Subject: Ceiling-mounted six-axis arm for our rental cells

We rent out machine-tending cells to metalworking shops. Each cell needs a six-axis industrial arm that hangs from its gantry and comes with a gripper. We expect to take 500 a year. Hirers' programs are often wrong, so an axis will sometimes hit the end of its travel at full speed and load. After that we are willing to renew a wear part, but the arm's structure and drives must survive.

The arm carries 6 kg, gripper included, with the centre of gravity up to 120 mm beyond the tool flange and 100 mm to the side. Reach is 1,000 mm from the vertical axis to the wrist centre. It must turn through at least 280° about that axis, move the wrist at 3.5 m/s at full reach, and repeat within ±0.1 mm. The blanks are round or flat, 28 to 32 mm across and up to 3 kg. They must stay in the gripper if air or power fails.

The gantry takes a square steel tube, 114.3 × 114.3 × 4.76 mm, which you supply with the arm. Everything that hangs there may weigh 240 kg. The base may reach 400 mm behind the vertical axis, without our plugs. A replacement arm must go back into the same place without measuring. The tool flange is ISO 9409-1-40-4-M6.

Our cabinet supplies 200 V three-phase for 3.6 kW of motors in all, 24 V and 5 V for everything else, and air at 6 bar. Coolant and chips fly about, so we need IP65, with the main cables inside the arm. Cells may stand unpowered for weeks, and the arm must still know its position afterwards.

We assume that you have what any robot maker has: machining, grinding, gear cutting, sheet metal, welding, presses, moulding, printing, electronics assembly and heat treatment, with outside foundries, forges, extruders and catalogue suppliers.

The designer's answer:

**What the loads ask**

1. **The shoulder sets the drive size.** With the arm level, the estimated link masses and the load give J2 9.81 × (22 × 0.23 + 22 × 0.45 + 11 × 0.70 + 4 × 0.96 + 6 × 1.15) ≈ 330 N m. At the wrist, the load's centre lies √(228² + 100²) = 249 mm from J5. That is 14.7 N m, and about 17 N m with the wrist's own weight.

2. **Lengths.** The shoulder stands 100 mm out from J1, the upper arm is 450 mm long, and the forearm runs 445 mm with a 112 mm offset. Stretched, that is 100 + 450 + √(112² + 445²) = 1,009 mm.

**Keeping the harness inside**

3. **Hollow joints with the motors beside them.** A motor on the joint's axis saves a gear pair, but it plugs the joint and sends a 25 mm harness out into the coolant. On J1 to J3 I put the motor off centre and drive a hollow cycloidal reducer through a pinion and centre gear. J4 has a spur pair and a hollow strain-wave unit.

4. **Wrist motors in the forearm.** Three concentric shafts from the elbow would move motor weight back, but would fill the J4 hollow that the tool's air and signal lines need. J5 and J6 have small motors across the forearm, with belts to strain-wave reducers. The J6 drive passes through the J5 pivot to a pair of mitre gears.

5. **Slack for the J4 twist.** J4 turns ±270°. Torsion leads bear about ±360°/m, so they need 0.75 m between grips. The forearm is too short, so the slack lies in a moulded trough in the elbow: 880/360 × 2π × 37 = 568 mm of coil. With about 990 mm free, the twist is 273°/m. Friction may raise it to an estimated 350°/m, which leaves little margin.

**What each axis has**

6. Rated torque is motor torque × ratio × efficiency (0.8 on J1 to J3, 0.7 on the rest). Peak is three times that.

| Axis | Ratio | Motor at full speed | Rated | Needed to hold |
|---|---|---|---|---|
| J1 | 120.5 | 4,820 rpm | 366 N m | none, vertical axis |
| J2 | 120.5 | 4,020 rpm | 366 N m | 330 N m |
| J3 | 104.3 | 4,350 rpm | 200 N m | about 110 N m |
| J4 | 64.3 | 4,610 rpm | 29 N m | 17 N m |
| J5 | 60 | 4,300 rpm | 20 N m | 17 N m |
| J6 | 41.7 | 5,000 rpm | 9.3 N m | 5.9 N m |

The motors are therefore bought for short runs at 5,000 rpm. J2 has no balancer, and its margin is only 36 N m on estimates. If the real masses use it up, J2 needs a higher ratio. The J2 brake holds 7.8 × 120.5 = 940 N m.

7. **Gear play.** The tooth pair on J1 has 0.12 mm of play. At the wrist this is 0.12 / 62.5 / 32.54 × 1,009 = 0.06 mm. Putting the spur pair before the reducer is what makes it so small.

**Surviving a wrong program**

8. **J2 and J3 hit urethane.** It takes 5 J/cm³ when squeezed by 40%. A Ø40 × 40 buffer takes 250 J on J2, where about 210 J arrives. A Ø30 × 30 one takes 106 J on J3, against 100 J and up to 110 × 0.11 = 12 J from gravity, so it must grow. The motor's push until the drive trips, up to 1,100 × 0.14 = 154 J on J2 and 600 × 0.11 = 66 J on J3, is also more than the buffers have left: cut the torque at the limits, or enlarge both buffers to take it. The J2 blow is 31 kN × 0.112 m = 3.5 kN m. Sixteen M8 class 12.9 screws hold the reducer by friction to 16 × 25 kN × 0.15 × 0.103 m = 6.2 kN m. Six of them also clamp the buffers' block. Two Ø8 dowels take the rest of its push, 31 × 112/103 − 6 × 25 × 0.15 = 11 kN, at 110 MPa in shear.

9. **J1 hits a pin that bends.** Its 380 J would need 76 cm³ of urethane, or Ø40 × 60 each way. Only 36 mm is free between the reducer's flange and the deck. A soft Ø28 steel pin stands the drive's peak torque (8.7 kN at 69 mm, 280 of 345 MPa), bends under a full-speed blow, and is renewed.

**Links and their making**

10. **Iron above J2, aluminium beyond it.** Base and turret are ductile iron with walls of about 9 mm. Every kilogram at the elbow costs J2 4.4 N m, so about 8 kg more there would use up its margin. Upper arm, elbow, forearm and wrist body are A356, heat-treated to T6. The upper arm is a closed box. Its floor and deck alone (17 × 132²/6 = 49,400 mm³) carry J2's peak of 1,100 N m at 22 MPa, and a stop's 3.5 kN m at 71 MPa, where the alloy yields at about 165.

11. **Sand casting at 500 a year.** The rooms for motors, gears and harness need cores, which sand gives without permanent dies. It asks for draft, even walls, and bosses behind tapped holes. Seats and joint faces are then milled, and the holes drilled. The covers are sand-cast too, with walls of about 4 to 5 mm.

12. **Smaller families.** Gears and pinions are 16MnCr5, hobbed, case-hardened, ground and honed. Bevel shafts, pinion spacers and cable sleeves are turned C45. Hatches and brackets are laser-cut, and gaskets die-cut from nitrile.

13. **Bought parts.** These include motors with brakes and multi-turn encoders, reducers, bearings, seals, belts, mitre gears, connectors, valve, tool changer and gripper. A lithium cell on a board in the base keeps the turn counts.

**Hanging and gripping**

14. **Mount.** A 25 mm plate is welded to the gantry tube. The base hangs on four M16 screws, and a round and a diamond pin locate it.

15. **Gripper.** Two 10 mm strokes bring the rubber pads from 37 to 17 mm apart. Without air, springs must hold a 3 kg blank, which weighs 29 N. Coolant may bring the friction down from 0.5 to about 0.2, and 80 N on each jaw would then hold only 32 N. The springs therefore press with 150 N a jaw, which holds 2 × 150 × 0.2 = 60 N. The other 31 N bear only 10 m/s² of braking, so a stop without air must stay below that. Air at 6 bar moves each jaw with 240 N, so it still opens them. They may need a larger body than the one drawn, which is 44 mm high, and only 0.5 kg of the 6 is left for it. A body 60 mm high would bring the finger screws into the gantry's tube when J2 swings back, so the supplier must first confirm what fits into 44 mm.

**Order of assembly**

- Press the stop pin into the turret. Fit J1's reducer with its gear and lined sleeve, then its motor, and after that J2's in the same way.
- Bolt the turret to the base, the upper arm to J2, and the finished elbow to J3.
- Fit the forearm to J4, with four of its fifteen screws tightened through the side window before the wrist motors go in.
- Build the bevel shafts into pivot and nose on the bench, then fit wrist, belts and motors.
- Thread the harness, lay the coil, and clamp it untwisted with J4 at 0°.
- Grease, close the covers, and set the encoders with pins on J1 to J3 and dots on J4 to J6.
- Raise the arm by its M12 threads and bolt it to the plate, then fit valve, tool changer and gripper.

**Service**

- The battery is behind a hatch under the base box.
- Belts are reached under the forearm covers and tensioned on slotted motor plates.
- Grease ports are reached from outside, J6's with the tool changer off.

**Check against the brief**

- 6 kg at the stated offsets: met on J3 to J6; J2's 330 of 366 N m isn't sure until the links are weighed. The load puts 14.7 of the 18 N m allowed on J5, and 5.9 of 8 on J6. A 3 kg blank lies 183 mm beyond the flange, but with 2.5 kg of tool it puts only about 13 N m on J5.
- Reach: met, 1,009 mm. Turn: met, 320°.
- Wrist speed: met, 240°/s × 1.009 m = 4.2 m/s.
- ±0.1 mm: to be tested.
- Hanging mass: 203 of 240 kg as planned. The estimates for the single links add up to about 216 kg with plate, tube and tool, and 219 kg with a blank, which is too close to call. Weigh the first one, and thin the iron castings if it is over.
- Motor power: met, 3.6 kW at 200 V. Other supplies: met, with brakes, valve and sensor on 24 V, encoders on 5 V and the gripper on 6 bar.
- Behind the axis: met, 357 mm to the connector levers.
- Tube: met, 114.3 × 114.3 × 4.76 mm. Tool flange: met, four M6 on a 40 mm circle. Relocation: met, by two Ø10 pins.
- Blanks: met, flats of 17 to 37 mm and rounds of 24 to 37 mm. Grip without air: 60 N against 29 N at a friction of 0.2, but not safely met until the supplier confirms the 150 N springs in this body and stops without air are kept under 10 m/s²; then to be tested with wet blanks.
- IP65: to be tested.
- Main cables inside: met. The valve's and gripper's own lines run outside, from the forearm on.
- Position memory: multi-turn encoders and the cell are there for it; weeks without power are to be tested.
- Full-speed stops: missed on J3 until its buffers grow, and on J2 until its torque is cut at the limit or its buffers grow too. J1 to J3 are then to be tested, at J2's upper end first, after working out what the stopped rotors put through the reducers. Missed on J4 to J6, which have only the controller's limits. Each needs a hard stop with a renewable buffer, sized for its blow and acting before gripper or conduit is caught or J4's harness is twisted too far; this may cost some range.
- 500 a year: met by the chosen processes, at two arms or 24 sand castings a working day.

**Trade-offs and open points**

- A bent J1 pin can only be changed with the turret off the base.
- J2 ends at +120°, because the arm would reach the turret's rim at about 148° and, with J1 near −140°, the base's connector box at about 131°. The buffer is met 1° past the limit and takes the 210 J in another 7.5°, so by about 128.5°. From a limit of +140° it would need until 148.5°, past both. Only 2.5° are left before the box, and less if the motor still pushes, so test this end first, and check that the arm also clears the cabinet's plugs.
- With gripper and conduit fitted, J5 is limited to −100° to +120°, and J6 to −90° to +180°.
- With J1 at −61° and J2 swung back to about −57°, the fingers can reach the gantry's tube. The controller gets a closed zone round the tube, set for each gantry before the first program runs.
- The elbow housing and its motor cover may have small shrinkage voids. Cut up the first castings.
- The first J4 harness must be cycled before release.

The model below has no stops on J4 to J6 yet, its J2 and J3 buffers are too small for the blow and the motor's push together, and its gripper's body isn't confirmed for the 150 N springs. All three hold up its release.

design.py (build123d, millimetres) builds the pieces and their assembly, and ends with product, the parts list, where each made piece names the folder of its shop programs. Its other words: bodies: what moves as one, the first standing still; joins: how the copies of a body hold; joints: a tree, each at 0 in the pose drawn; couples: gears, screws, belts and cables; cables: drawn only; order: each copy with the way it comes from, and how far; show: about six seconds of the product at work; stands: false if it is held, hung or bolted down; mounted: what a wall, door or bench holds; yearly: how many are made in a year; spec: the ratings, loads, sizes and flows of such a product; drives: what moves each axis; tools: tool points with their payload. Part 1 of 5:

FILE: design.py
"""Ceiling-mounted six-axis industrial arm: 6 kg payload, 1,000 mm reach."""
import functools
import math
from types import SimpleNamespace as Sizes

from build123d import *


# Axes and pose
CEILING = 1028.3  # mounting face above the finger tips
SHOULDER_OUT, SHOULDER_DOWN = 100, 430
UPPER_ARM, ELBOW_OFFSET, FOREARM, FLANGE_OUT = 450, 112, 445, 108
POSE = Sizes(j1=-61, j2=112, j3=97, j4=-23, j5=10, j6=45)  # from the arm hanging straight down, facing +x
LIMITS = Sizes(j1=(-160, 160), j2=(-105, 120), j3=(-155, 120), j4=(-270, 270), j5=(-145, 145), j6=(-360, 360))
TOOL_LIMITS = Sizes(j5=(-100, 120), j6=(-90, 180))  # set in the controller while this gripper and its conduit are on
OVERRUN = 1  # from a software limit to its hard stop

# Castings and covers
DRAFT, IRON_WALL, LIGHT_WALL, COVER_WALL = 1.2, 9, 7, 4.5
GASKET_SHEET, GASKET = 1.5, 1.2  # as cut, and as its screws squeeze it
CORD, MOTOR_CORD, SQUEEZED, GROOVE = 1.5, 2, 0.78, 4 / 3  # O-rings; depth and width of a groove, in cords
PLATE, THICK_PLATE, LEAD = 3.04, 4.76, 0.5  # sheet gauges and lead-in chamfer
BREAK, CAST_BREAK = 0.4, 1  # off the edges that a hand meets: milled or ground, and cast
FIT, WIDE_FIT, GAP, BACKLASH = 0.02, 0.08, 0.1, 0.06  # off a spigot; off a reducer's spigot; inside a bought unit; off a tooth
PRESS, PIN_PRESS, SLEEVE_PRESS, SEAL_PRESS, LINER_PRESS = 0.01, 0.03, 0.06, 0.2, 0.1  # interference of a bearing's ring or a dowel, a pin, the J4 sleeve, a shaft seal and a liner
CLEAR = {3: 3.4, 4: 4.5, 5: 5.5, 6: 6.6, 8: 9, 10: 11, 16: 18}
PITCH = {3: 0.5, 4: 0.7, 5: 0.8, 6: 1, 8: 1.25, 10: 1.5, 12: 1.75, 16: 2}
HEAD = {3: (5.5, 2.5), 4: (7, 3), 5: (8.5, 4), 6: (10, 5), 8: (13, 6), 10: (16, 8), 16: (24, 14)}  # ISO 4762: head, key

# AC servo motors with brake and absolute encoder
MOTOR_100 = Sizes(frame=100, length=172, ear=10, pilot=95, pcd=115, screw=8, shaft=19, reach=55, spacer=37, key=6, end=5, rotor=56)
MOTOR_80 = Sizes(frame=80, length=184, ear=8, pilot=70, pcd=90, screw=6, shaft=16, reach=40, spacer=24, key=5, end=5, rotor=44)
MOTOR_60 = Sizes(frame=60, length=116, ear=7, pilot=50, pcd=70, screw=5, shaft=14, reach=30, key=5, end=0, rotor=32)
MOTOR_40 = Sizes(frame=40, length=108, ear=5, pilot=30, pcd=46, screw=4, shaft=8, reach=25, key=3, end=0, rotor=20)
MOTOR_40_LONG = Sizes(**vars(MOTOR_40) | {"length": 120})
# Motor plugs: each has a cord grip, and a latch that only a thumb opens. The encoder's is wider, shorter and keyed on the other side, so that no lead fits another's socket
LARGE_PLUG = Sizes(w=16, l=20, sunk=10, head=6, proud=12, grip=13, key=1)
SMALL_PLUG = Sizes(w=9, l=13, sunk=9, head=4, proud=8, grip=9, key=1)
ENCODER_PLUG = Sizes(w=11, l=10, sunk=9, head=4, proud=8, grip=7.5, key=-1)
LATCH = Sizes(arm=0.8, slit=1, root=1.5, barb=0.5, ledge=1.5, room=3)
SPOUT = Sizes(d=8, z=21, reach=13)  # of the tool lead's plug

# Hollow cycloidal drives. z runs from the seat of the reducer's case toward its output, x toward the motor
LARGE = Sizes(flange=222, flange_t=20, pcd=206, screw=8, screws=16, pilot=182, pilot_t=20, front=184, front_z=44, core=160, carrier=160, out=48,
              out_pcd=125, out_screw=10, out_screws=9, hollow=57, cord=2, ratio=32.54, hub=82, hub_pcd=70, hub_screw=5, hub_pilot=56,
              module=1.25, wheel=100, pinion=27, gear_z=-30, gear_t=14, floor=-48, back=-60, motor_z=-85, motor=MOTOR_100,
              sleeve=45, sleeve_bore=40, seal=(45, 60, 8), way=76, case_length=35, case_thread=21)
SMALL = Sizes(flange=181, flange_t=16, pcd=168, screw=6, screws=18, pilot=150, pilot_t=17, front=150, front_z=37, core=130, carrier=130, out=41,
              out_pcd=104, out_screw=8, out_screws=8, hollow=43, cord=2, ratio=36.57, hub=68, hub_pcd=59, hub_screw=4, hub_pilot=47,
              module=1.25, wheel=77, pinion=27, gear_z=-27, gear_t=12, floor=-43, back=-53, motor_z=-67, motor=MOTOR_80,
              sleeve=38, sleeve_bore=34, seal=(38, 50, 7), way=68, case_length=30, case_thread=17)
for drive in (LARGE, SMALL):
    drive.centres = drive.module * (drive.wheel + drive.pinion) / 2
    drive.port = round(drive.module * (drive.pinion + 2) + 5)  # the pinion goes in through this bore
    drive.sleeve_pcd, drive.sleeve_flange = drive.hollow + 9, drive.hollow + 17
REGISTER = 3  # depth of the recess that takes a reducer's output or a motor's pilot
MOTOR_RECESS = REGISTER + SQUEEZED * MOTOR_CORD  # with an O-ring under the pilot
SLEEVE_FLANGE_T, LINER_LIP, SPACER_NOSE = 4, 3, 2
PINION_POCKET = Sizes(roof=-23, washer=30)  # its roof keeps the holes of the case screws blind; only the room for the end washer goes higher
LINK_DOWEL, WRIST_DOWEL = (8, 20), (6, 12)  # they clock a link on its reducer's output

# Hard stops. At full speed and reach with 6 kg, the links and the geared-up rotors bring 380, 210 and 100 J to J1, J2 and J3
#   J1: a steel pin stands the drive's 1.1 kN m unharmed. Struck at speed it bends, through 8 degrees of J1 at 2.7 to 3.9 kN m, and is renewed
#   J2 and J3: urethane of 95 Shore A takes 5 J a cm3 at 25 MPa when it is squeezed by CRUSH; one buffer takes 250 J at 31 kN, or 106 J at 18 kN
CRUSH, BUFFER_STUD, STOP_SCREWS, STOP_FILLET = 0.4, (8, 10), 6, 5.5
J1_STOP = Sizes(r=127, d=28, floor=-220, mouth=-150, top=-73, buffer=(25, 40, 25), puller=8, vent=8, boss=(42, 60), under=10, anvil=113, anvil_z=-90)
J2_STOP = Sizes(drive=LARGE, r=112, z=33, high=50, inner=92.5, outer=134, foot=12, foot_r=113, grip=4, buffer=(40, 40), angle=232, dog=(96, 129), dog_w=34, dog_z=15)
J3_STOP = Sizes(drive=SMALL, r=108, z=14.5, high=29, inner=91, outer=126, foot=14, foot_r=90, grip=14, buffer=(30, 30), angle=-2.5, dog=(94, 122), dog_w=24, dog_z=2)

# Mastering: a pin drops through two reamed holes on J1 to J3, and two drilled dots line up on J4 to J6
ZERO_PIN, DOT = Sizes(d=5, depth=5, j1=166, j2=120, j3=133), Sizes(d=2, depth=1.5)
LIFTING = Sizes(screw=12, foot=(208, 300), deck=135, depth=20)  # for eyebolts, or the posts of the cradle that raises the robot to its plate
PORT = Sizes(thread=8, bore=7, depth=10, service=16)  # for grease
SERVICE_PLUG = Sizes(length=6, collar=20, head=3)

# Harness fittings and cover screws
CLIP = Sizes(base=24, trunk=20, grommet=15, w=15, rim=3, tab=2, reach=9)  # each bore is a little under its bundle
COIL = Sizes(x=-77, y=-5, z=140, r=37, pitch=17.5, sweep=880, step=40)  # of slack in the elbow box, which shares the twist of J4
GUIDE = Sizes(channel=26, corner=8, wall=2, draft=1, rim=45, bore=22, inlet=38, bay=14, outlet=70, flare=1.5, ledge=1, blend=1)  # the trough that the coil lies loose in
GUIDE_POST = Sizes(x=-146, y=46, d=28, floor=3, peg_pcd=18, peg=3.7, peg_length=4, peg_hole=4, washer=(5.3, 10, 1))
GUIDE_ARM = Sizes(length=44, half=9, deep=24, angle=-18)  # a channel from the post to the trough
PANEL_LOOP = Sizes(x=-240, r=28, out=80, pitch=8, top=-58, rise=32, air=-27, tool=-38)  # of slack in the base box: the connector plate stands a hand's width off while it is wired
COVER_LOOP = Sizes(x=9, z=-230, air=(25, 39), tool=(31, 46), rise=6)  # the same for the near forearm cover: radius and start of each lead's turn
LUG = Sizes(washer=0.6, t=0.8, reach=10, barrel=9)  # for the earth wires
COVER_FOOT, COVER_THREAD = 7, 10  # under the head of a cover screw, and its tapped hole
COVER_SPOT = Sizes(d=10, depth=2)  # the spot face for its head, DIN 974-1
TAPPED_BOSS = Sizes(d=11, depth=16)  # behind a thin rim or deck, it keeps the tapped hole blind
POST = 14  # at the root of a cast post for a clamp or lug: little thicker than the wall that feeds it

# Frame
MOUNT = Sizes(x=360, y=340, t=25)
BEAM = Sizes(w=114.3, h=114.3, wall=4.76, length=620, skew=30, x=28, y=-158)  # HSS 4 1/2 x 4 1/2 x 3/16

# Base
BASE_R, BASE_H, LIP_R, BASE_END = 160, 166, 171, 184
FOOT, FOOT_T, FOOT_BOLTS, DOWEL_X = 326, 16, 276, 146
BOX_END, BOX_W, BOX_BLEND = 315, 200, 170
J1_SEAT, DECK_TOP, DECK_T, BASE_MOUTH = -120, -54, 10, 256
MOUTH_T, ANVIL_WALL = 18, 11  # the ring round the mouth feeds the corners of the foot; the wedge for the J1 stop is cored from the deck
FOOT_RING = Sizes(bore=280, cord=3)  # it seals the mouth against the plate
DECK_HOLE_R = 112  # for the fixture's screws; plugged
PANEL = Sizes(w=196, h=156, z=-84, rim=14, plug_y=46, air=(0, 45))
POWER_SHELL, SIGNAL_SHELL = Sizes(cut=(36, 84), holes=(32, 103)), Sizes(cut=(36, 64), holes=(32, 83))  # heavy-duty connectors, sizes 16 B and 10 B
HATCH = Sizes(x=-253, w=96, l=150, rim=14, z=-171)
BOARD = Sizes(w=60, l=112, t=1.6, holes=(50, 102), z=-150, lug=10, thread=8, cell=-17)  # its cell faces the hatch, and its plugs the box
MARKS = (-122, -51)  # zero-mark pads on the lip

# Turret
RIM_R, RIM_TOP, RIM_LOW, NECK_R, NECK_Z, NECK_BLEND, FLAT_Y, FAR_FLAT_Y = 201, -189, -223, 160, -244, 40, 122, 146
J2_SEAT, J2_RING, BARREL_R, BARREL_END, HOOD_R, POCKET_R = -55, 55, 102, 156, 88, 139
POCKET_FLOOR = 17  # in front of the J2 seat
J2_RECESS = Sizes(d=LARGE.flange + 6, floor=-2)  # round the flange of the J2 reducer
SLOPE, SLOPE_X, SLOPE_Z = 27, -80, -401  # the underside, and the middle of its hatch
GUARDS, GUARD_Z, GUARD_H = (-88, -46), (-340, -258), 4  # the two raised ribs
TURRET_HATCH = Sizes(back=-76, front=76, half=70, rim=14, rise=4)
SHOULDER_CAP_L = 140
J1_INLET = Sizes(angle=70, z=-150, pose=50)  # grease goes in under the reducer; with J1 at that pose, the port lies behind a plug in the base
GREASE_WAY = Sizes(angle=100, r=52, d=6, depth=10, ring=8, plug=12, bore=10.5, rib=22)  # air and old grease leave at the top, through the reducer's output and a rib of the base

# Upper arm and its cover; z runs outward from the robot's middle plane
ARM_R, ARM_WAIST, ARM_BLEND, ARM_WAIST_X = 88, 66, 300, 135
ARM_IN, ARM_FLOOR, ARM_RIM, ARM_WALL = 130, 139, 175, 15
SPINE = Sizes(ends=(76, 386), bulkhead=12, deck=170, t=8, top=200, channel=25, crest=36, foot=37, mouth=44)  # the closed box under the cover
COLLAR_R, LUG_TOP = 102, 146
SHOULDER_LUG, ELBOW_LUG = Sizes(r=11, out=132, boss=18, boss_out=120), Sizes(r=21, out=118, boss=28, boss_out=114)
COVER_LIP, COVER_H, COVER_SLOPE = 6, 34, 30
ARM_SCREW_IN, ARM_SCALLOP, ARM_SCREW_X, ARM_SCREW_ANGLES = 8, 22, (146, 280), (54, 135, 118, 22)

# Elbow
J3_SEAT, J3_RING_R, J3_RING, DRUM_R, DRUM_END, J3_MOTOR_ANGLE, DRUM_HOOD_R = -82, 98, 38, 88, 115, 150, 68
ELBOW_CAP_L, DRUM_BOSS = 145, Sizes(d=16, y=102, h=7)
ELBOW_BOX = Sizes(back=-205, front=16, half=77, corner=24, top=101, low_front=-20, low_corner=54, cover=97, plug_y=-26, plug_z=56, plug=40)
J4 = Sizes(seat=-106, flange=110, flange_t=16, pcd=102, screw=4, screws=12, pilot=90, pilot_t=10, front=84, front_z=18, core=72, carrier=90, out=42,
           out_pcd=76, out_screw=5, out_screws=16, hollow=29, cord=1.5, hub=44, hub_pcd=37, hub_screw=3, hub_pilot=31, motor=MOTOR_60,
           ratio=50, module=1, wheel=54, pinion=42, gear_z=-20, gear_t=10, floor=-36, back=-50, motor_z=-170, sleeve=28, sleeve_bore=25, sleeve_head=50, seal=(28, 38, 7), ring=54,
           shaft_seal=(24, 47, 7), boss=-58)
J4.centres = J4.module * (J4.wheel + J4.pinion) / 2
J4_COLLAR = Sizes(top=83, low=71, length=36, pcd=140, screws=8, lip=7)

# Forearm; z runs from the J3 axis
FORE = Sizes(neck=70, top=-172, half=60, end=57, side=76, fork=60, cheek=57, boss=-26, boss_r=53, root=-330, window=27, plate=-166, plate_d=88, access=10)
NECK_BOSS, FORK_PAD = Sizes(d=12, z=-158, h=4), Sizes(w=12, h=2, angle=25, back=4)
FORE_COVER = Sizes(lip=5, high=24, pad=33, pad_end=-345, panel=3, panel_end=-264, air=(-6, -204), socket=(-20, -234), plugs=((36, -203), (36, -238)),
                   blanks=((0, -254), (32, -254)))
J5_MOTOR_Z, J6_MOTOR_Z = -290, -235
MOTOR_PLATE = Sizes(w=84, h=46, span=70, rise=13, slot=4)
BELT = Sizes(pitch=5, small=20, large=24, width=9, back=1.6, line=0.57, groove=3.175, depth=2.15, face=11, hub=8, y=82)  # HTD 5M
J5 = Sizes(seat=50, flange=90, flange_t=10, pcd=81, pilot=70, output=60, out=24.5, out_pcd=46, ratio=50, rings=(72, 54))
CAP = Sizes(pilot=78, flange=93, seat=66, t=7, pcd=86, groove=63, face=60, hub=57, end=76, play=0.1)  # it centres on its bearing before its screws are tightened

# Wrist; from the wrist centre
WRIST_R, WRIST_FAR, WRIST_BORE, WRIST_FLOOR = 52, 55, 58, -18
WRIST_PAD = Sizes(w=22, l=36, h=5)  # under the grease plug
NOSE = Sizes(r=55, top=-57, seat=-66, floor=-72, end=-99, block=-40, corner=68, pcd=100, flutes=8, spigot=34, groove=46)
NOSE_FLUTE, COLLAR_RECESS = Sizes(back=44, half=10, r=5.5), Sizes(back=61, half=9, r=8)  # for the screw heads
PIVOT = Sizes(flange=76, t=8, pcd=67, journal=35, shoulder=65, end=73, spigot=41, groove=44, seal=(40, 52, 7))
BEVEL = Sizes(module=1.5, teeth=20, face=6, front=11, back=22, bearings=(24, 50), journal=10, shim=2, nut=58, end=8, tip=88, flat=0.5, set_screw=19.5, key=(3, 10), key_z=75, web=2, seal=(14, 20, 5))
J6 = Sizes(case=80, pcd=73, case_t=12, output=64, out_pcd=57, length=24, ratio=50, seal=(64, 80, 8))
TOOL = Sizes(pcd=40, screw=6, rim=50, recess=25, pin=6, collar=64, collar_t=3)  # ISO 9409-1-40-4-M6
SMALL_BEARING, PIVOT_BEARING, J4_BEARING = (10, 22, 6), (35, 47, 7), (25, 47, 12)  # 6900, 6807, 6005

# Valve and tool
BRACKET = Sizes(near=-50, far=48, ear=88, top=70, low=-92, ear_top=-30)  # from the middle of its four screws
VALVE = Sizes(w=52, l=104, h=38, base=12, x=-4, y=12, holes=(42, 94))
CLAMP = Sizes(bore=28, ring=42, width=30, high=24, span=44, foot=4, forearm=(70, -63), tool=(30, -68), heading=-50)  # for the conduit
CHANGER = Sizes(d=63, master=42, tool=37, cone=24, pcd=50, lever=(22, 75))
ADAPTER_T = 9.53
GRIPPER = Sizes(l=104, w=58, h=44, stroke=10, open=36, pinion=8, lug=(12, 20, 26), holes=(8, 19))
FINGER = Sizes(t=10, w=20, reach=68, inner=-12, vee=3, vee_z=51, vee_w=16, pad=(8, 18))

# Frames of the links
BASE = Pos(0, 0, CEILING)
TURRET = BASE * Rot(0, 0, POSE.j1)
ARM = TURRET * Pos(SHOULDER_OUT, 0, -SHOULDER_DOWN) * Rot(0, 90 - POSE.j2, 0)
ELBOW = ARM * Pos(UPPER_ARM, 0, 0) * Rot(0, POSE.j3 - 90, 0)
FOREARM_AT = ELBOW * Pos(-ELBOW_OFFSET, 0, 0) * Rot(0, 0, POSE.j4)
WRIST = FOREARM_AT * Pos(0, 0, -FOREARM) * Rot(0, POSE.j5, 0)
FLANGE = WRIST * Pos(0, 0, -FLANGE_OUT) * Rot(180, 0, POSE.j6)

# Faces that carry drives and covers, each in the frame of its link
NEAR = Plane.XZ  # x and z of a link, looking out of the cover side
FAR = Plane((0, 0, 0), (-1, 0, 0), (0, 1, 0))
DOWN = Plane((0, 0, 0), (1, 0, 0), (0, 0, -1))
PANEL_FACE = Plane((-BOX_END, 0, PANEL.z), (0, -1, 0), (-1, 0, 0))
HATCH_FACE = Plane((HATCH.x, 0, HATCH.z), (1, 0, 0), (0, 0, -1))
J1_FACE = Plane((0, 0, J1_SEAT), (-1, 0, 0), (0, 0, 1))
J2_FACE = Plane((SHOULDER_OUT, J2_SEAT, -SHOULDER_DOWN), (0, 0, 1), (0, -1, 0))
SHOULDER_END = Plane((SHOULDER_OUT, BARREL_END, -SHOULDER_DOWN), (0, 0, 1), (0, 1, 0))
SLOPE_FACE = Plane((SLOPE_X, 0, SLOPE_Z), Vector(1, 0, 0).rotate(Axis.Y, SLOPE), Vector(0, 0, -1).rotate(Axis.Y, SLOPE)).offset(TURRET_HATCH.rise)
J3_FACE = Plane((0, J3_SEAT, 0), Vector(1, 0, 0).rotate(Axis.Y, -J3_MOTOR_ANGLE), (0, -1, 0))
DRUM_FACE = Plane((0, DRUM_END, 0), (-1, 0, 0), (0, 1, 0))
J4_FACE = Plane((-ELBOW_OFFSET, 0, J4.seat), (-1, 0, 0), (0, 0, -1))
BOX_FACE = Plane.XY.offset(ELBOW_BOX.top)
SHELF_FACE = Plane.XY.offset(J4.seat - J4.motor_z - 2)  # beside the J4 motor
COIL_FACE, GUIDE_PARTING = Plane((COIL.x, COIL.y, COIL.z), (-1, 0, 0), (0, 1, 0)), Plane.XY.offset(COIL.z)
COIL_RISE, GUIDE_R = COIL.pitch * COIL.sweep / 360, COIL.r + GUIDE.channel / 2
GUIDE_MIDDLE, GUIDE_SCREW = (COIL.x, COIL.y + COIL_RISE / 2), (GUIDE_POST.x, GUIDE_POST.y)
GUIDE_INLET, GUIDE_OUTLET = (COIL.x + COIL.r + GUIDE.bay, COIL.y + COIL_RISE), (COIL.x - COIL.r, COIL.y)
GUIDE_SLOPE, GUIDE_SPOUTS = math.tan(math.radians(GUIDE.draft)), ((GUIDE_OUTLET, GUIDE.outlet), (GUIDE_INLET, GUIDE.inlet))

# Seats of the harness clamps, with x along the bundle, and of the earth lugs
BASE_CLIP, BASE_EARTH = Plane((-106, 0, DECK_TOP + 6)), Plane((-108, 42, DECK_TOP))
TURRET_CLIP, TURRET_EARTH = Plane((58, 55, -SHOULDER_DOWN), (-1, 0, 0), (0, 1, 0)), Plane((SHOULDER_OUT, 10, -482), (1, 0, 0), (0, 1, 0))
ARM_CLIPS, ARM_EARTH = [Plane((x, 0, SPINE.deck)) for x in (170, 245)], Plane((218, 18, SPINE.deck))
ELBOW_CLIP, ELBOW_EARTH = Plane((13, 23, 36), (0, 0, -1), (0, 1, 0)), Plane((-145, -50, SHELF_FACE.origin.Z), (-1, 0, 0), (0, 0, 1))
FORE_EARTH = Plane((38, -FORE.side, -228), (0, 0, -1), (0, -1, 0))
ADD, CUT, KEEP = Mode.ADD, Mode.SUBTRACT, Mode.INTERSECT


# Sketches and features
def polar(r, angle):
    return r * math.cos(math.radians(angle)), r * math.sin(math.radians(angle))


def ring(d, count, first=0):
    """A bolt circle."""
    return [polar(d / 2, first + 360 * k / count) for k in range(count)]


def grid(x, y, at=(0, 0)):
    return [(at[0] + i * x / 2, at[1] + j * y / 2) for i, j in ((1, 1), (-1, 1), (-1, -1), (1, -1))]


def both(points):
    """The points and their mirror images across x."""
    return [*points, *((x, -y) for x, y in reversed(points))]


def outline(points):
    """A polygon; a third number rounds that corner."""
    corners = []
    if sum(a[0] * b[1] - a[1] * b[0] for a, b in zip(points, [*points[1:], points[0]])) < 0:
        points = points[::-1]
    for before, here, after in zip([points[-1], *points], points, [*points[1:], points[0]]):
        p, r = Vector(*here[:2]), here[2] if len(here) > 2 else 0
        a, b = (Vector(*before[:2]) - p).normalized(), (Vector(*after[:2]) - p).normalized()
        half = math.radians(a.get_angle(b)) / 2
        corners.append((p + a * (r / math.tan(half)), p + (a + b).normalized() * (r / math.sin(half) - r), p + b * (r / math.tan(half))) if r > 0 else (p, None, p))
    edges = []
    for (start, middle, end), following in zip(corners, corners[1:] + corners[:1]):
        edges += [Edge.make_three_point_arc(start, middle, end)] if middle else []
        edges += [Edge.make_line(end, following[0])] if (end - following[0]).length > 1e-6 else []
    return Face(Wire(edges))


def wrap(circles, inset=0):
    """The outline of a band laid anticlockwise round circles (x, y, r); a negative r is a hollow."""
    circles = [(Vector(x, y), r - inset) for x, y, r in circles]
    pairs = list(zip(circles, circles[1:] + circles[:1]))
    normals = [math.atan2((b - a).Y, (b - a).X) - math.acos((ra - rb) / (b - a).length) for (a, ra), (b, rb) in pairs]
    on = lambda centre, r, angle: centre + Vector(math.cos(angle), math.sin(angle)) * r
    edges = []
    for k, ((a, ra), (b, rb)) in enumerate(pairs):
        sweep = math.copysign(1, ra) * (math.copysign(1, ra) * (normals[k] - normals[k - 1]) % math.tau)
        edges += [Edge.make_three_point_arc(on(a, ra, normals[k - 1]), on(a, ra, normals[k - 1] + sweep / 2), on(a, ra, normals[k])),
                  Edge.make_line(on(a, ra, normals[k]), on(b, rb, normals[k]))]
    return Face(Wire(edges))


def oblong(w, h, r=0, at=(0, 0)):
    return outline([(*p, r) for p in grid(w, h, at)])


def disc(d, at=(0, 0)):
    return Face(Wire.make_circle(d / 2, Plane((*at, 0))))


def prism(face, z0, z1, at=Plane.XY, draft=0, edge=0):
    """A face drawn from z0 to z1 of a plane; it narrows by the draft, and its far edge is rounded."""
    rise = (0, 0, abs(z1 - z0))
    solid = Solid.extrude_taper(face, rise, draft) if draft else Solid.extrude(face, rise)
    if edge:
        solid = solid.fillet(edge, solid.faces().sort_by(Axis.Z)[-1].edges())
    return (solid if z1 > z0 else solid.mirror(Plane.XY)).moved(at.location * Pos(0, 0, z0))


def pad(face, z0, z1, at=Plane.XY, draft=0, edge=0, mode=ADD):
    add(prism(face, z0, z1, at, draft, edge), mode=mode)


def turn(profile, at=Plane.XY, mode=ADD):
    """A profile of (radius, z) revolved about the plane's z."""
    revolve(outline(profile).moved(at.location * Plane.XZ.location), Axis(at.origin, at.z_dir), mode=mode)


def holes(points, d, z0, z1, at=Plane.XY, mode=CUT):
    add([Solid.make_cylinder(d / 2, abs(z1 - z0), Plane((x, y, min(z0, z1)))).moved(at.location) for x, y in points], mode=mode)


def seat(d, mouth, floor, at=Plane.XY, where=(0, 0)):
    """A bore with a lead-in at its mouth."""
    way = math.copysign(LEAD, floor - mouth)
    turn([(0, mouth - way), (d / 2 + 2 * LEAD, mouth - way), (d / 2, mouth + way), (d / 2, floor), (0, floor)], Plane(at.location * Pos(*where)), CUT)


def shaft_groove(bore, z):
    """For an O-ring that seals in a bore."""
    turn([(bore / 2 + r * CORD, z + w * GROOVE * CORD / 2) for r, w in ((-SQUEEZED, -1), (0.1, -1), (0.1, 1), (-SQUEEZED, 1))], mode=CUT)


def face_groove(bore, cord, z, way, where=(0, 0)):
    """For an O-ring of that bore, in a face at z."""
    turn([((bore + cord + r * GROOVE * cord) / 2, z + way * depth * cord) for r, depth in ((-1, -0.1), (1, -0.1), (1, SQUEEZED), (-1, SQUEEZED))], Plane((*where, 0)), CUT)


def shifted(points, x=0, y=0):
    return [(p[0] + x, p[1] + y, *p[2:]) for p in points]


def along_edge(face, points, inset):
    """The nearest places that lie inset from the face's outline, each with its outward angle."""
    places = []
    for p in points:
        near = face.outer_wire().closest_points(Vector(*p))[0]
        way = (near - Vector(*p)).normalized()
        places.append((*tuple(near - way * inset)[:2], math.degrees(math.atan2(way.Y, way.X))))
    return places


def flat_piece(face, thickness, *cuts):
    """A piece of sheet, less its cut-outs."""
    with BuildPart() as piece:
        pad(face, 0, thickness)
        for cut in cuts:
            pad(cut, -1, thickness + 1, mode=CUT)
    return piece.part


def turned(profile):
    with BuildPart() as piece:
        turn(profile)
    return piece.part


def hexagon(across):
    return outline(ring(across / math.cos(math.pi / 6), 6))


def rounds(points, d):
    return [disc(d, p[:2]) for p in points]


def spots(places):
    return [p[:2] for p in places]


# What the three cycloidal joints share
def motor_screws(motor, x=0):
    points = shifted(ring(motor.pcd, 4, 45), x)
    return points if motor.frame > 40 else points[::2]


def case_screws(drive):
    return ring(drive.pcd, drive.screws, 180 / drive.screws)


def output_screws(drive):
    return ring(drive.out_pcd, drive.out_screws)


def output_dowel(drive):
    """Between two screws; J4's takes the place of one."""
    return polar(drive.out_pcd / 2, 90 if drive is J4 else 180 / drive.out_screws)


def output_threads(drive):
    return [p for p in output_screws(drive) if math.dist(p, output_dowel(drive)) > 1]


def pin_slot(place, d, z0, z1):
    """A dowel only clocks: its hole is long toward the pilot."""
    r, angle = math.hypot(*place), math.degrees(math.atan2(place[1], place[0]))
    pad(wrap([(*polar(r + way * 0.2, angle), (d + FIT) / 2) for way in (-1, 1)]), z0, z1, mode=CUT)


def motor_pad(drive):
    return oblong(drive.motor.frame + 16, drive.motor.frame + 16, 24, (drive.centres, 0))


def motor_land(drive, at, stock, mode=ADD):
    """The raised ring and the four bosses that a motor sits on."""
    motor = drive.motor
    for face in (disc(motor.frame + 1, (drive.centres, 0)), *rounds(motor_screws(motor, drive.centres), 2 * motor.screw + 2)):
        pad(face, drive.motor_z + 4, drive.motor_z - stock, at, mode=mode)


def gear_case(drive, at, stock):
    """The wall round the gear room, and the pad for the motor"""
    with BuildPart() as case:
        r = drive.pilot / 2 + 6
        turn([(0, -1), (r + 3, -1), (r + 1, drive.back, 8), (0, drive.back)], at)
        pad(motor_pad(drive), drive.floor + 1, drive.motor_z + 3, at)
        motor_land(drive, at, stock)
        pad(disc(drive.flange - 1), -1.5, -drive.case_thread - 7, at)
        pad(disc(drive.port + 18, (drive.centres, 0)), -2, drive.floor, at)
    return case.part


def gear_room(drive, at, stock):
    """The cored room for the spur pair and its grease"""
    with BuildPart() as room:
        r = drive.pilot / 2 - 3
        turn([(0, 12), (r, 12), (r, drive.floor, 5), (0, drive.floor)], at)
        pad(disc(drive.port + 4, (drive.centres, 0)), PINION_POCKET.roof, drive.floor + 1, at)
        pad(disc(PINION_POCKET.washer, (drive.centres, 0)), drive.gear_z + 7, drive.gear_z, at)
        pad(disc(drive.sleeve - 1), drive.floor + 2, drive.motor_z - stock - 2, at)
        pad(disc(drive.port, (drive.centres, 0)), drive.floor + 2, drive.motor_z, at)
        pad(disc(drive.motor.pilot - 6, (drive.centres, 0)), drive.motor_z - stock - 2, drive.back + 3, at, 3, 3)
    return room.part


def drive_seats(drive, at):
    """Bores and threads for reducer, sleeve seal and motor."""
    seat(drive.pilot, 0, -drive.pilot_t - 1, at)
    holes(case_screws(drive), drive.screw, 0, -drive.case_thread, at)
    holes([(0, 0)], drive.seal[1] + 6, drive.floor + 1, drive.floor - 1, at)
    seat(drive.seal[1], drive.floor - 1, drive.floor - 1 - drive.seal[2], at)
    holes([(0, 0)], drive.sleeve + 4, drive.floor, drive.motor_z - 1, at)
    holes([(drive.centres, 0)], drive.motor.pilot, drive.motor_z, drive.motor_z + MOTOR_RECESS, at)
    holes(motor_screws(drive.motor, drive.centres), drive.motor.screw, drive.motor_z, drive.motor_z + 1.6 * drive.motor.screw, at)


def grease_port(at, depth):
    """A spot face and an M8 port; the plane lies on the spot face and looks outward."""
    holes([(0, 0)], 14, 0, 8, at)
    holes([(0, 0)], 8, 0, -depth, at)


def radial(angle, r, z):
    """A plane that looks outward from the z axis."""
    return Plane((*polar(r, angle), z), (0, 0, 1), (*polar(1, angle), 0))


def taper_port(at, depth):
    """A grease way, tapped at its mouth for a flush plug; the plane looks outward."""
    holes([(0, 0)], PORT.thread, 2, -PORT.depth, at)
    holes([(0, 0)], PORT.bore, 0, -depth, at)


def zero_dot(at):
    holes([(0, 0)], DOT.d, 1, -DOT.depth, at)


def lay_out_stop(stop, limits, offset):
    """The block fills what the dog can't reach, and x runs through its middle; each buffer stands square to the dog at the end of its stroke."""
    drive, length, step = stop.drive, stop.buffer[1], 360 / stop.drive.screws
    stroke = OVERRUN + math.degrees(math.asin(CRUSH * length / stop.r))
    ends = (limits[1] + offset + stop.angle + stroke, limits[0] + offset + stop.angle - stroke + 360)
    stop.middle, last = step * round(sum(ends) / 2 / step), (STOP_SCREWS - 1) * step / 2
    stop.sector, stop.span = [end - stop.middle for end in ends], last + 7
    stop.seats = [Plane(Rot(0, 0, angle) * Plane((stop.r, way * (stop.dog_w / 2 + (1 - CRUSH) * length), stop.z), (1, 0, 0), (0, -way, 0)).location) for angle, way in zip(stop.sector, (1, -1))]
    stop.screws = [polar(drive.pcd / 2, k * step - last) for k in range(STOP_SCREWS)]
    stop.pins = both([polar(drive.pcd / 2, last - step / 2)])  # each lies near the line of a buffer's push
    stop.dowel = (drive.screw, 2 * stop.foot)


def on_case(stop, points):
    """Places on the block, in the frame of its reducer."""
    return [tuple(Vector(*p).rotate(Axis.Z, stop.middle))[:2] for p in points]


lay_out_stop(J2_STOP, LIMITS.j2, -180)
lay_out_stop(J3_STOP, LIMITS.j3, -90 - J3_MOTOR_ANGLE)


def clip_screw(bore=CLIP.trunk):
    return [(0, -bore / 2 - CLIP.reach)]


def cup(circles, height, edge, screws, stock=0, wide=5.5, draft=1.6):
    """Skin and hollow of a cast motor cover; its screws sit at the foot of channels that run up the side."""
    channel = lambda x, y, angle, r: oblong(2 * r + 30, 2 * r, r - 0.5, (15, 0)).moved(Pos(x, y) * Rot(0, 0, angle))
    with BuildPart() as room:
        pad(wrap(circles, COVER_WALL), -stock - 1, height - COVER_WALL, draft=draft, edge=edge - 4)
        for place in screws:
            pad(channel(*place, wide + COVER_WALL + height * math.tan(math.radians(draft))), height + 2, -stock - 2, draft=draft, mode=CUT)
    with BuildPart() as cover:
        pad(wrap(circles), -stock, height, draft=draft, edge=edge)
        for place in screws:
            pad(channel(*place, wide + height * math.tan(math.radians(draft))), height + 2, COVER_FOOT + COVER_SPOT.depth, draft=draft, mode=CUT)
    return cover.part, room.part


def cover_seats(screws):
    """A clearance hole and a spot face at the foot of each channel."""
    holes(spots(screws), CLEAR[5], 0, COVER_FOOT)
    holes(spots(screws), COVER_SPOT.d, COVER_FOOT, COVER_FOOT + COVER_SPOT.depth + 1)


def hollowed(skin, room):
    add(skin)
    add(room, mode=CUT)


def gasket(circles, rim, screws, d):
    return flat_piece(wrap(circles), GASKET_SHEET, wrap(circles, rim), *rounds(screws, CLEAR[d]))


def corners(w, h, r, at=(0, 0)):
    return [(*p, r) for p in grid(w - 2 * r, h - 2 * r, at)]


# Base
BASE_BLEND_X = -math.ceil(math.sqrt((BASE_R + BOX_BLEND) ** 2 - (BOX_W / 2 + BOX_BLEND) ** 2)) - 2
FOOT_SCREWS, DOWELS, DECK_HOLES = grid(FOOT_BOLTS, FOOT_BOLTS), [(DOWEL_X, 100), (-DOWEL_X, -116)], ring(2 * DECK_HOLE_R, 4, 45)
PANEL_EDGE, HATCH_EDGE = corners(PANEL.w, PANEL.h, 16), corners(HATCH.w, HATCH.l, 18)
PANEL_SCREWS = [*grid(PANEL.w - 40, PANEL.h - 14), *grid(PANEL.w - 14, PANEL.h - 90), (0, PANEL.h / 2 - 7), (0, 7 - PANEL.h / 2)]
HATCH_SCREWS = [*grid(HATCH.w - 14, HATCH.l - 44), (HATCH.w / 2 - 7, 0), (7 - HATCH.w / 2, 0), *both([(0, HATCH.l / 2 - 7)])]
FOOT_EYES, J1_ZERO = grid(*LIFTING.foot), polar(ZERO_PIN.j1, MARKS[0])
SERVICE_PORT, J1_OUTLET = radial(J1_INLET.angle + J1_INLET.pose, BASE_R, J1_INLET.z), radial(GREASE_WAY.angle, BASE_R - 0.3, DECK_TOP)
WAY_MOUTH, OUTLET_DEPTH = polar(GREASE_WAY.r, GREASE_WAY.angle), BASE_R - GREASE_WAY.r + GREASE_WAY.d / 2
BOARD_SCREWS = grid(*BOARD.holes)
BOARD_LUGS, BOARD_SEAT = shifted(BOARD_SCREWS, HATCH.x), BOARD.z + BOARD.t
DECK_HUB = J1_SEAT + LARGE.out
DECK_THREADS = ((clip_screw(CLIP.base), BASE_CLIP), ([(0, 0)], BASE_EARTH))
ACROSS = Plane((0, 0, 0), (0, 1, 0), (1, 0, 0))  # y and z of a link


def base_plan(inset, end):
    hollow = BOX_W / 2 + BOX_BLEND
    return wrap([(0, 0, BASE_R), (BASE_BLEND_X, hollow, -BOX_BLEND), (20 - end, BOX_W / 2 - 20, 20), (20 - end, 20 - BOX_W / 2, 20), (BASE_BLEND_X, -hollow, -BOX_BLEND)], inset)


def anvil_corner(r, side, inset=0):
    angle, half = math.radians(180 - LIMITS.j1[1] - OVERRUN), J1_STOP.buffer[1] / 2
    return -r, side * (r * math.sin(angle) - half - inset) / math.cos(angle)


def j1_anvil():
    """The wedge under the deck: each flank meets the buffer on the turret's pin at the end of the overrun."""
    return outline([(*anvil_corner(r, side), round_) for r, side, round_ in ((BASE_R - 9, 1, 0), (J1_STOP.anvil, 1, 3), (J1_STOP.anvil, -1, 3), (BASE_R - 9, -1, 0))] + [(4 - BASE_R, 0)])


def anvil_pocket():
    back, front = BASE_R - ANVIL_WALL, J1_STOP.anvil + ANVIL_WALL
    return outline([(*anvil_corner(r, side, ANVIL_WALL), 5) for r, side in ((back, 1), (front, 1), (front, -1), (back, -1))])


def board_lug():
    """A rib in the corner of the box reaches over the hatch, and carries the board from above."""
    tip, rim, wall, low, floor = (BOARD.holes[1] - BOARD.lug) / 2, HATCH.l / 2 - HATCH.rim + 1, BOX_W / 2 - 4, BOARD_SEAT + 3, IRON_WALL - 1 - BASE_H
    return [(tip, low), (rim, low, 3), (rim, floor - 1), (wall, floor - 1), (wall, low + BOARD.lug), (tip, low + BOARD.lug, 3)]


@functools.cache
def base_skin(stock=0, hatch_stock=0):
    with BuildPart() as foot:
        half = FOOT / 2
        pad(outline([(half + 3, 0), (half, half, 25), (-half, half, 25), (-half - 3, 0), (-half, -half, 25), (half, -half, 25)]), stock, -30)
        pad(outline([(-170, 5), (-170, -FOOT_T - 1), (0, -FOOT_T - 4.5), (170, -FOOT_T - 1), (170, 5)]), -200, 200, ACROSS, mode=KEEP)
    with BuildPart() as base:
        pad(base_plan(0, BOX_END + 40), 0, -BASE_END)
        pad(outline([(-170, -5), (-170, 2 - BASE_H), (0, -1.5 - BASE_H), (170, 2 - BASE_H), (170, -5), (0, -1.5)]), -BOX_END - stock, 200, ACROSS, mode=KEEP)
        add(foot.part)
        turn([(0, 10 - BASE_H), (BASE_R - 8, 10 - BASE_H), (LIP_R, -4 - BASE_H, 3), (LIP_R, -BASE_END - stock), (0, -BASE_END - stock)])
        for angle in MARKS:
            x, y = polar(LIP_R, angle)
            pad(oblong(26, 14, 4, (x, -BASE_H - 5)), -y - 26, 3 - y, NEAR, draft=3, edge=2)
        pad(wrap(HATCH_EDGE, -1), -8, hatch_stock, HATCH_FACE)
    return base.part


@functools.cache
def base_room(stock=0):
    """Harness room over the deck, the connector box, and the reducer's room under the deck"""
    with BuildPart() as room:
        pad(base_plan(IRON_WALL - 1, BOX_END - 8), -13, IRON_WALL + 1 - BASE_H)
        pad(disc(2 * BASE_R + 2), DECK_TOP, -BASE_END, mode=CUT)
        pad(disc(2 * BASE_R + 2), 0, -MOUTH_T, mode=CUT)
        pad(disc(BASE_MOUTH), 12, -20)
        turn([(0, DECK_HUB - REGISTER - stock), (88 - 0.7 * stock, DECK_HUB - REGISTER - stock), (96, DECK_TOP - DECK_T), (BASE_R - IRON_WALL, DECK_TOP - DECK_T, 6),
              (BASE_R - IRON_WALL, -BASE_END - 12), (0, -BASE_END - 12)])
        pad(disc(LARGE.way - 6), DECK_TOP + 5, DECK_HUB - 12)
        pad(j1_anvil(), DECK_TOP - 2, J1_STOP.anvil_z, mode=CUT)
        pad(anvil_pocket(), DECK_TOP + 1, J1_STOP.anvil_z + ANVIL_WALL, edge=3)
        pad(oblong(CLIP.w + 1, 38, 6, (0, -10)), DECK_TOP - 1 - BASE_CLIP.origin.Z, 0, BASE_CLIP, mode=CUT)
        boss, hub = BASE_EARTH.origin, BASE_EARTH.origin * 0.75  # the earth boss runs on as a rib to the hub, which feeds it
        pad(wrap([(p.X, p.Y, TAPPED_BOSS.d / 2) for p in (boss, hub)]), DECK_TOP - 2, DECK_TOP - TAPPED_BOSS.depth, mode=CUT)
        pad(wrap(PANEL_EDGE, PANEL.rim), -20, 12, PANEL_FACE)
        pad(wrap(HATCH_EDGE, HATCH.rim), -24, 12, HATCH_FACE)
        pad(oblong(OUTLET_DEPTH + 3, GREASE_WAY.rib, 8, (BASE_R - 3.5 - OUTLET_DEPTH / 2, 0)), -1, GREASE_WAY.rib / 2, Plane(Pos(0, 0, DECK_TOP) * Rot(0, 0, GREASE_WAY.angle)), edge=5, mode=CUT)
        for x, y in BOARD_LUGS:
            pad(outline([(math.copysign(u, y), *rest) for u, *rest in board_lug()]), x - BOARD.lug / 2, x + BOARD.lug / 2, ACROSS, mode=CUT)
        holes(BOARD_LUGS, BOARD.lug - 1, BOARD_SEAT + 4, BOARD_SEAT - stock)
    return room.part


def make_base():
    with BuildPart() as base:
        hollowed(base_skin(), base_room())
        holes(FOOT_SCREWS, CLEAR[16], 0, -30)
        holes(FOOT_SCREWS, 28, -FOOT_T, -30)
        holes(DOWELS, 10, 0, -10)
        face_groove(FOOT_RING.bore, FOOT_RING.cord, 0, -1)
        holes(DECK_HOLES, 8, DECK_TOP + 1, DECK_TOP - DECK_T - 1)
        seat(LARGE.carrier, DECK_HUB - REGISTER, DECK_HUB)
        holes([(0, 0)], LARGE.way, DECK_HUB - 5, DECK_TOP + 1)
        holes(output_screws(LARGE), CLEAR[10], DECK_HUB, DECK_TOP)
        holes(output_screws(LARGE), 18, DECK_TOP - 1, DECK_TOP + 1)
        holes([output_dowel(LARGE)], LINK_DOWEL[0] - PRESS, DECK_HUB, DECK_HUB + LINK_DOWEL[1] / 2)
        holes(FOOT_EYES, LIFTING.screw, 0, -30)
        holes([J1_ZERO], ZERO_PIN.d, -BASE_END, 6 - BASE_H)
        holes([(0, 0)], PORT.service, 1, -IRON_WALL - 1, SERVICE_PORT)
        holes([WAY_MOUTH], GREASE_WAY.d, DECK_HUB, DECK_TOP)
        holes([(0, 0)], GREASE_WAY.bore, 0, -OUTLET_DEPTH, J1_OUTLET)
        holes([(0, 0)], GREASE_WAY.plug, 1, -GREASE_WAY.plug, J1_OUTLET)
        holes(BOARD_LUGS, 3, BOARD_SEAT, BOARD_SEAT + BOARD.thread)
        for points, at in DECK_THREADS:
            holes(points, 5, 0, -COVER_THREAD, at)
        holes(PANEL_SCREWS, 5, 0, -COVER_THREAD, PANEL_FACE)
        holes(HATCH_SCREWS, 5, 0, -COVER_THREAD, HATCH_FACE)
    return base.part


# Turret
NECK_EDGE = [(91, 30 - FLAT_Y, 30), (225, 42, 30), (56, FAR_FLAT_Y - 30, 30), (-56, FAR_FLAT_Y - 30, 30), (-225, 42, 30), (-91, 30 - FLAT_Y, 30)]  # the flats, and their run-out into the round neck
SHOULDER_EDGE = [(0, 0, BARREL_R - 3), (LARGE.centres, 0, HOOD_R)]
SHOULDER_SCREWS = [(*polar(BARREL_R - 10, a), a) for a in (74, 196, 286)] + [(*shifted([polar(HOOD_R - 7, a)], LARGE.centres)[0], a) for a in (-40, 40)]
TURRET_HATCH_EDGE = [(TURRET_HATCH.front - 18, TURRET_HATCH.half - 18, 18), (TURRET_HATCH.back + 40, TURRET_HATCH.half - 40, 40),
                     (TURRET_HATCH.back + 40, 40 - TURRET_HATCH.half, 40), (TURRET_HATCH.front - 18, 18 - TURRET_HATCH.half, 18)]
TURRET_HATCH_SCREWS = both([(TURRET_HATCH.front - 7, 36), (26, TURRET_HATCH.half - 7), (-34, TURRET_HATCH.half - 7), (TURRET_HATCH.back + 7, 26)])
TURRET_PORTS = [(radial(J1_INLET.angle, LARGE.flange / 2 - 0.5, J1_INLET.z), 25), (Plane(J2_FACE.location * radial(-75, LARGE.flange / 2, -36).location), 26)]  # mouth, depth
J1_SOCKET, DECK_EYES, J2_ZERO = (J1_STOP.r, 0), both([(0, LIFTING.deck)]), polar(ZERO_PIN.j2, J2_STOP.angle - 180)
TURRET_THREADS = ((clip_screw(CLIP.base), TURRET_CLIP), ([(0, 0)], TURRET_EARTH))
J2_PORT = Plane((SHOULDER_OUT, J2_SEAT + 36, 1 - SHOULDER_DOWN - LARGE.flange / 2), (1, 0, 0), (0, 0, -1))

def turret_body(wall, stock=0):
    """Flared rim, neck with its two flats and the shoulder barrel, drawn wall inside the skin."""
    flare = (NECK_Z - RIM_LOW) / (NECK_R - RIM_R)
    under = lambda x: SLOPE_Z - (x - SLOPE_X) * math.tan(math.radians(SLOPE)) + 1.1 * wall
    with BuildPart() as side:
        for plane in (NEAR, FAR):
            flip = plane.x_dir.X
            pad(outline([(-180 * flip, -200), (-180 * flip, under(-180)), (20 * flip, under(20)), (180 * flip, under(20) + 30), (180 * flip, -200)]), 0, 170, plane, DRAFT)
    with BuildPart() as body:
        r = NECK_R - wall
        on_flare = lambda radius: RIM_LOW - flare * (RIM_R - radius) + 1.15 * wall
        turn([(0, RIM_LOW + 8), (RIM_R - 16, RIM_LOW + 8), (RIM_R - 16, on_flare(RIM_R - 16) + 0.8), (r, on_flare(r) + 0.8, NECK_BLEND + wall), (r, -480), (0, -480)])
        pad(wrap(NECK_EDGE, wall), RIM_TOP, -490, mode=KEEP)
        add(side.part, mode=KEEP)
        turn([(0, RIM_TOP - wall), (RIM_R - wall, RIM_TOP - wall, wall / 3), (RIM_R - wall, RIM_LOW + 0.6 * wall, 9 - wall / 2), (90, on_flare(90)), (0, on_flare(90))])
        shell = [(0, 0, BARREL_R), (LARGE.centres, 0, HOOD_R + 3)]
        pad(wrap(shell, wall), J2_SEAT, -5 - wall, J2_FACE, DRAFT, 20 - wall)
        pad(wrap(shell, wall), J2_SEAT, J2_SEAT - BARREL_END - stock + 1.1 * wall, J2_FACE, DRAFT)
        pad(disc(2 * (POCKET_R + wall + 3)), 125, POCKET_FLOOR - wall, J2_FACE, 1.5, 6 + wall, CUT)
        pad(disc(J2_RECESS.d + 2 * wall), 40, J2_RECESS.floor - wall, J2_FACE, mode=CUT)
    return body.part


@functools.cache
def turret_skin(stock=0, hatch_stock=0):
    with BuildPart() as turret:
        add(turret_body(0, stock))
        pad(wrap(TURRET_HATCH_EDGE, -1), -TURRET_HATCH.rise - 3, hatch_stock, SLOPE_FACE)
        pad(disc(LARGE.flange + 5), 40, -1.5, J2_FACE, mode=CUT)
        turn([(0, J1_SEAT + stock), (LARGE.flange / 2, J1_SEAT + stock), (LARGE.flange / 2, RIM_TOP, 6), (LARGE.flange / 2 + 8, RIM_TOP), (LARGE.flange / 2 + 8, RIM_TOP - 2), (0, RIM_TOP - 2)])
        turn([(0, stock), (LARGE.flange / 2, stock), (LARGE.flange / 2 + 1.2, -J2_RING), (BARREL_R - 3, -J2_RING - 9), (0, -J2_RING - 9)], J2_FACE)
        pad(motor_pad(LARGE), LARGE.floor + 1, RIM_TOP - J1_SEAT - 2, J1_FACE)
        pad(oblong(*J1_STOP.boss, 19, J1_SOCKET), RIM_TOP - 2, J1_STOP.mouth)
        pad(oblong(J1_STOP.boss[0] - 12, J1_STOP.boss[1] - 2, at=(LARGE.flange / 2, 0)), RIM_TOP - 2, J1_STOP.mouth)
        for x in GUARDS:
            pad(oblong(20, GUARD_Z[1] - GUARD_Z[0], 8, (x, sum(GUARD_Z) / 2)), FLAT_Y - 16, FLAT_Y + GUARD_H, NEAR, 5, 3)
    return turret.part


@functools.cache
def turret_room(stock=0):
    """One room for both motors and the harness, and the two gear rooms"""
    with BuildPart() as room:
        add(turret_body(IRON_WALL))
        pad(disc(LARGE.flange - 2 * IRON_WALL - 4), J1_SEAT + LARGE.back, RIM_TOP - 12)
        pad(oblong(LARGE.motor.frame + 4, LARGE.motor.frame + 4, 12, (LARGE.centres, 0)), LARGE.motor_z - 20, SLOPE_Z - J1_SEAT + 10, J1_FACE)
        pad(wrap(SHOULDER_EDGE, 14), -22, 12, SHOULDER_END)
        holes(spots(SHOULDER_SCREWS), TAPPED_BOSS.d, 0, -TAPPED_BOSS.depth, SHOULDER_END)
        pad(wrap(TURRET_HATCH_EDGE, TURRET_HATCH.rim), -24, 12, SLOPE_FACE)
        pad(wrap(TURRET_HATCH_EDGE, TURRET_HATCH.rise), -TAPPED_BOSS.depth, -IRON_WALL, SLOPE_FACE)  # the wall follows the raised frame
        holes(TURRET_HATCH_SCREWS, TAPPED_BOSS.d, 0, -TAPPED_BOSS.depth, SLOPE_FACE)
        pad(disc(J2_RECESS.d + 2 * IRON_WALL), POCKET_FLOOR, J2_RECESS.floor - IRON_WALL, J2_FACE, mode=CUT)  # the wall of the J2 recess runs on behind the frame
        x, y = TURRET_HATCH_SCREWS[0]  # and the nearest boss joins it
        pad(oblong(TAPPED_BOSS.d, TAPPED_BOSS.d, at=(x, y + TAPPED_BOSS.d / 2)), 0, -TAPPED_BOSS.depth, SLOPE_FACE, mode=CUT)
        for at in (J1_FACE, J2_FACE):
            add(gear_case(LARGE, at, stock), mode=CUT)
            add(gear_room(LARGE, at, stock))
        holes(DECK_EYES, 2 * LIFTING.screw, RIM_TOP, RIM_TOP - LIFTING.depth - 10)
        holes([J1_SOCKET], J1_STOP.boss[0], RIM_TOP, J1_STOP.floor - J1_STOP.under)
        for (place,), at in TURRET_THREADS:
            pad(disc(POST, place), J2_SEAT - LARGE.back - 2 - at.origin.Y, 0, at, 1, mode=CUT)
    return room.part


def make_turret():
    with BuildPart() as turret:
        hollowed(turret_skin(), turret_room())
        for at in (J1_FACE, J2_FACE):
            drive_seats(LARGE, at)
        holes(spots(SHOULDER_SCREWS), 5, 0, -COVER_THREAD, SHOULDER_END)
        holes(TURRET_HATCH_SCREWS, 5, 0, -COVER_THREAD, SLOPE_FACE)
        for port in TURRET_PORTS:
            taper_port(*port)
        seat(J1_STOP.d, J1_STOP.mouth, J1_STOP.floor, where=J1_SOCKET)
        holes([J1_SOCKET], J1_STOP.vent, J1_STOP.floor, J1_STOP.floor - J1_STOP.under)
        holes(DECK_EYES, LIFTING.screw, RIM_TOP, RIM_TOP - LIFTING.depth)
        holes([J1_ZERO], ZERO_PIN.d, RIM_TOP, RIM_TOP - ZERO_PIN.depth)
        holes([J2_ZERO], ZERO_PIN.d, POCKET_FLOOR, POCKET_FLOOR - ZERO_PIN.depth, J2_FACE)
        for points, at in TURRET_THREADS:
            holes(points, 5, 0, -COVER_THREAD, at)
        grease_port(J2_PORT, 24)
    return turret.part


def shoulder_cover_casting(stock=0):
    return cup(SHOULDER_EDGE, SHOULDER_CAP_L, 16, SHOULDER_SCREWS, stock)


def make_shoulder_motor_cover():
    with BuildPart() as cover:
        hollowed(*shoulder_cover_casting())
        cover_seats(SHOULDER_SCREWS)
    return cover.part


# Upper arm
WAIST_Y = ARM_WAIST + ARM_BLEND
ARM_EDGE = [(0, 0, ARM_R), (ARM_WAIST_X, -WAIST_Y, -ARM_BLEND), (UPPER_ARM - ARM_WAIST_X, -WAIST_Y, -ARM_BLEND),
            (UPPER_ARM, 0, ARM_R), (UPPER_ARM - ARM_WAIST_X, WAIST_Y, -ARM_BLEND), (ARM_WAIST_X, WAIST_Y, -ARM_BLEND)]
ARM_SCREWS = both(spots(along_edge(wrap(ARM_EDGE), [*(polar(70, a) for a in ARM_SCREW_ANGLES[:2]), *((x, 50) for x in ARM_SCREW_X),
                                                    *shifted([polar(70, a) for a in ARM_SCREW_ANGLES[2:]], UPPER_ARM)], ARM_SCREW_IN)))
ARM_HUBS = ((LARGE, 0, LARGE.out - J2_SEAT, J2_STOP), (SMALL, UPPER_ARM, SMALL.out - J3_SEAT, J3_STOP))  # drive, x, output face, stop
ARM_THREADS = (*((clip_screw(), at) for at in ARM_CLIPS), ([(0, 0)], ARM_EARTH))
ARM_ZEROS, BOSS_TOP, PIN_GUIDE = (polar(ZERO_PIN.j2, J2_STOP.angle), (UPPER_ARM + ZERO_PIN.j3, 0)), LUG_TOP + 6, 20


def dog_end(drive, out, stop):
    return out - drive.out + drive.flange_t + stop.dog_z


@functools.cache
def arm_room():
    """The cored inside of the box, with a mouth toward each hub"""
    (near, far), roof = SPINE.ends, SPINE.deck - SPINE.t
    middle = ((near + far) / 2, 0)
    with BuildPart() as room:
        pad(wrap(ARM_EDGE, ARM_WALL - 5), ARM_FLOOR, roof, edge=4)
        pad(oblong(far - near - 2 * SPINE.bulkhead, 2 * ARM_R, at=middle), ARM_FLOOR, roof, mode=KEEP)
        pad(oblong(far - near + 2, SPINE.mouth, at=middle), ARM_FLOOR, roof)
        for points, at in ARM_THREADS:
            holes(points, 14, 0, -COVER_THREAD - 5, at)
        holes(ARM_SCREWS, 14, ARM_RIM, ARM_RIM - 18)
    return room.part
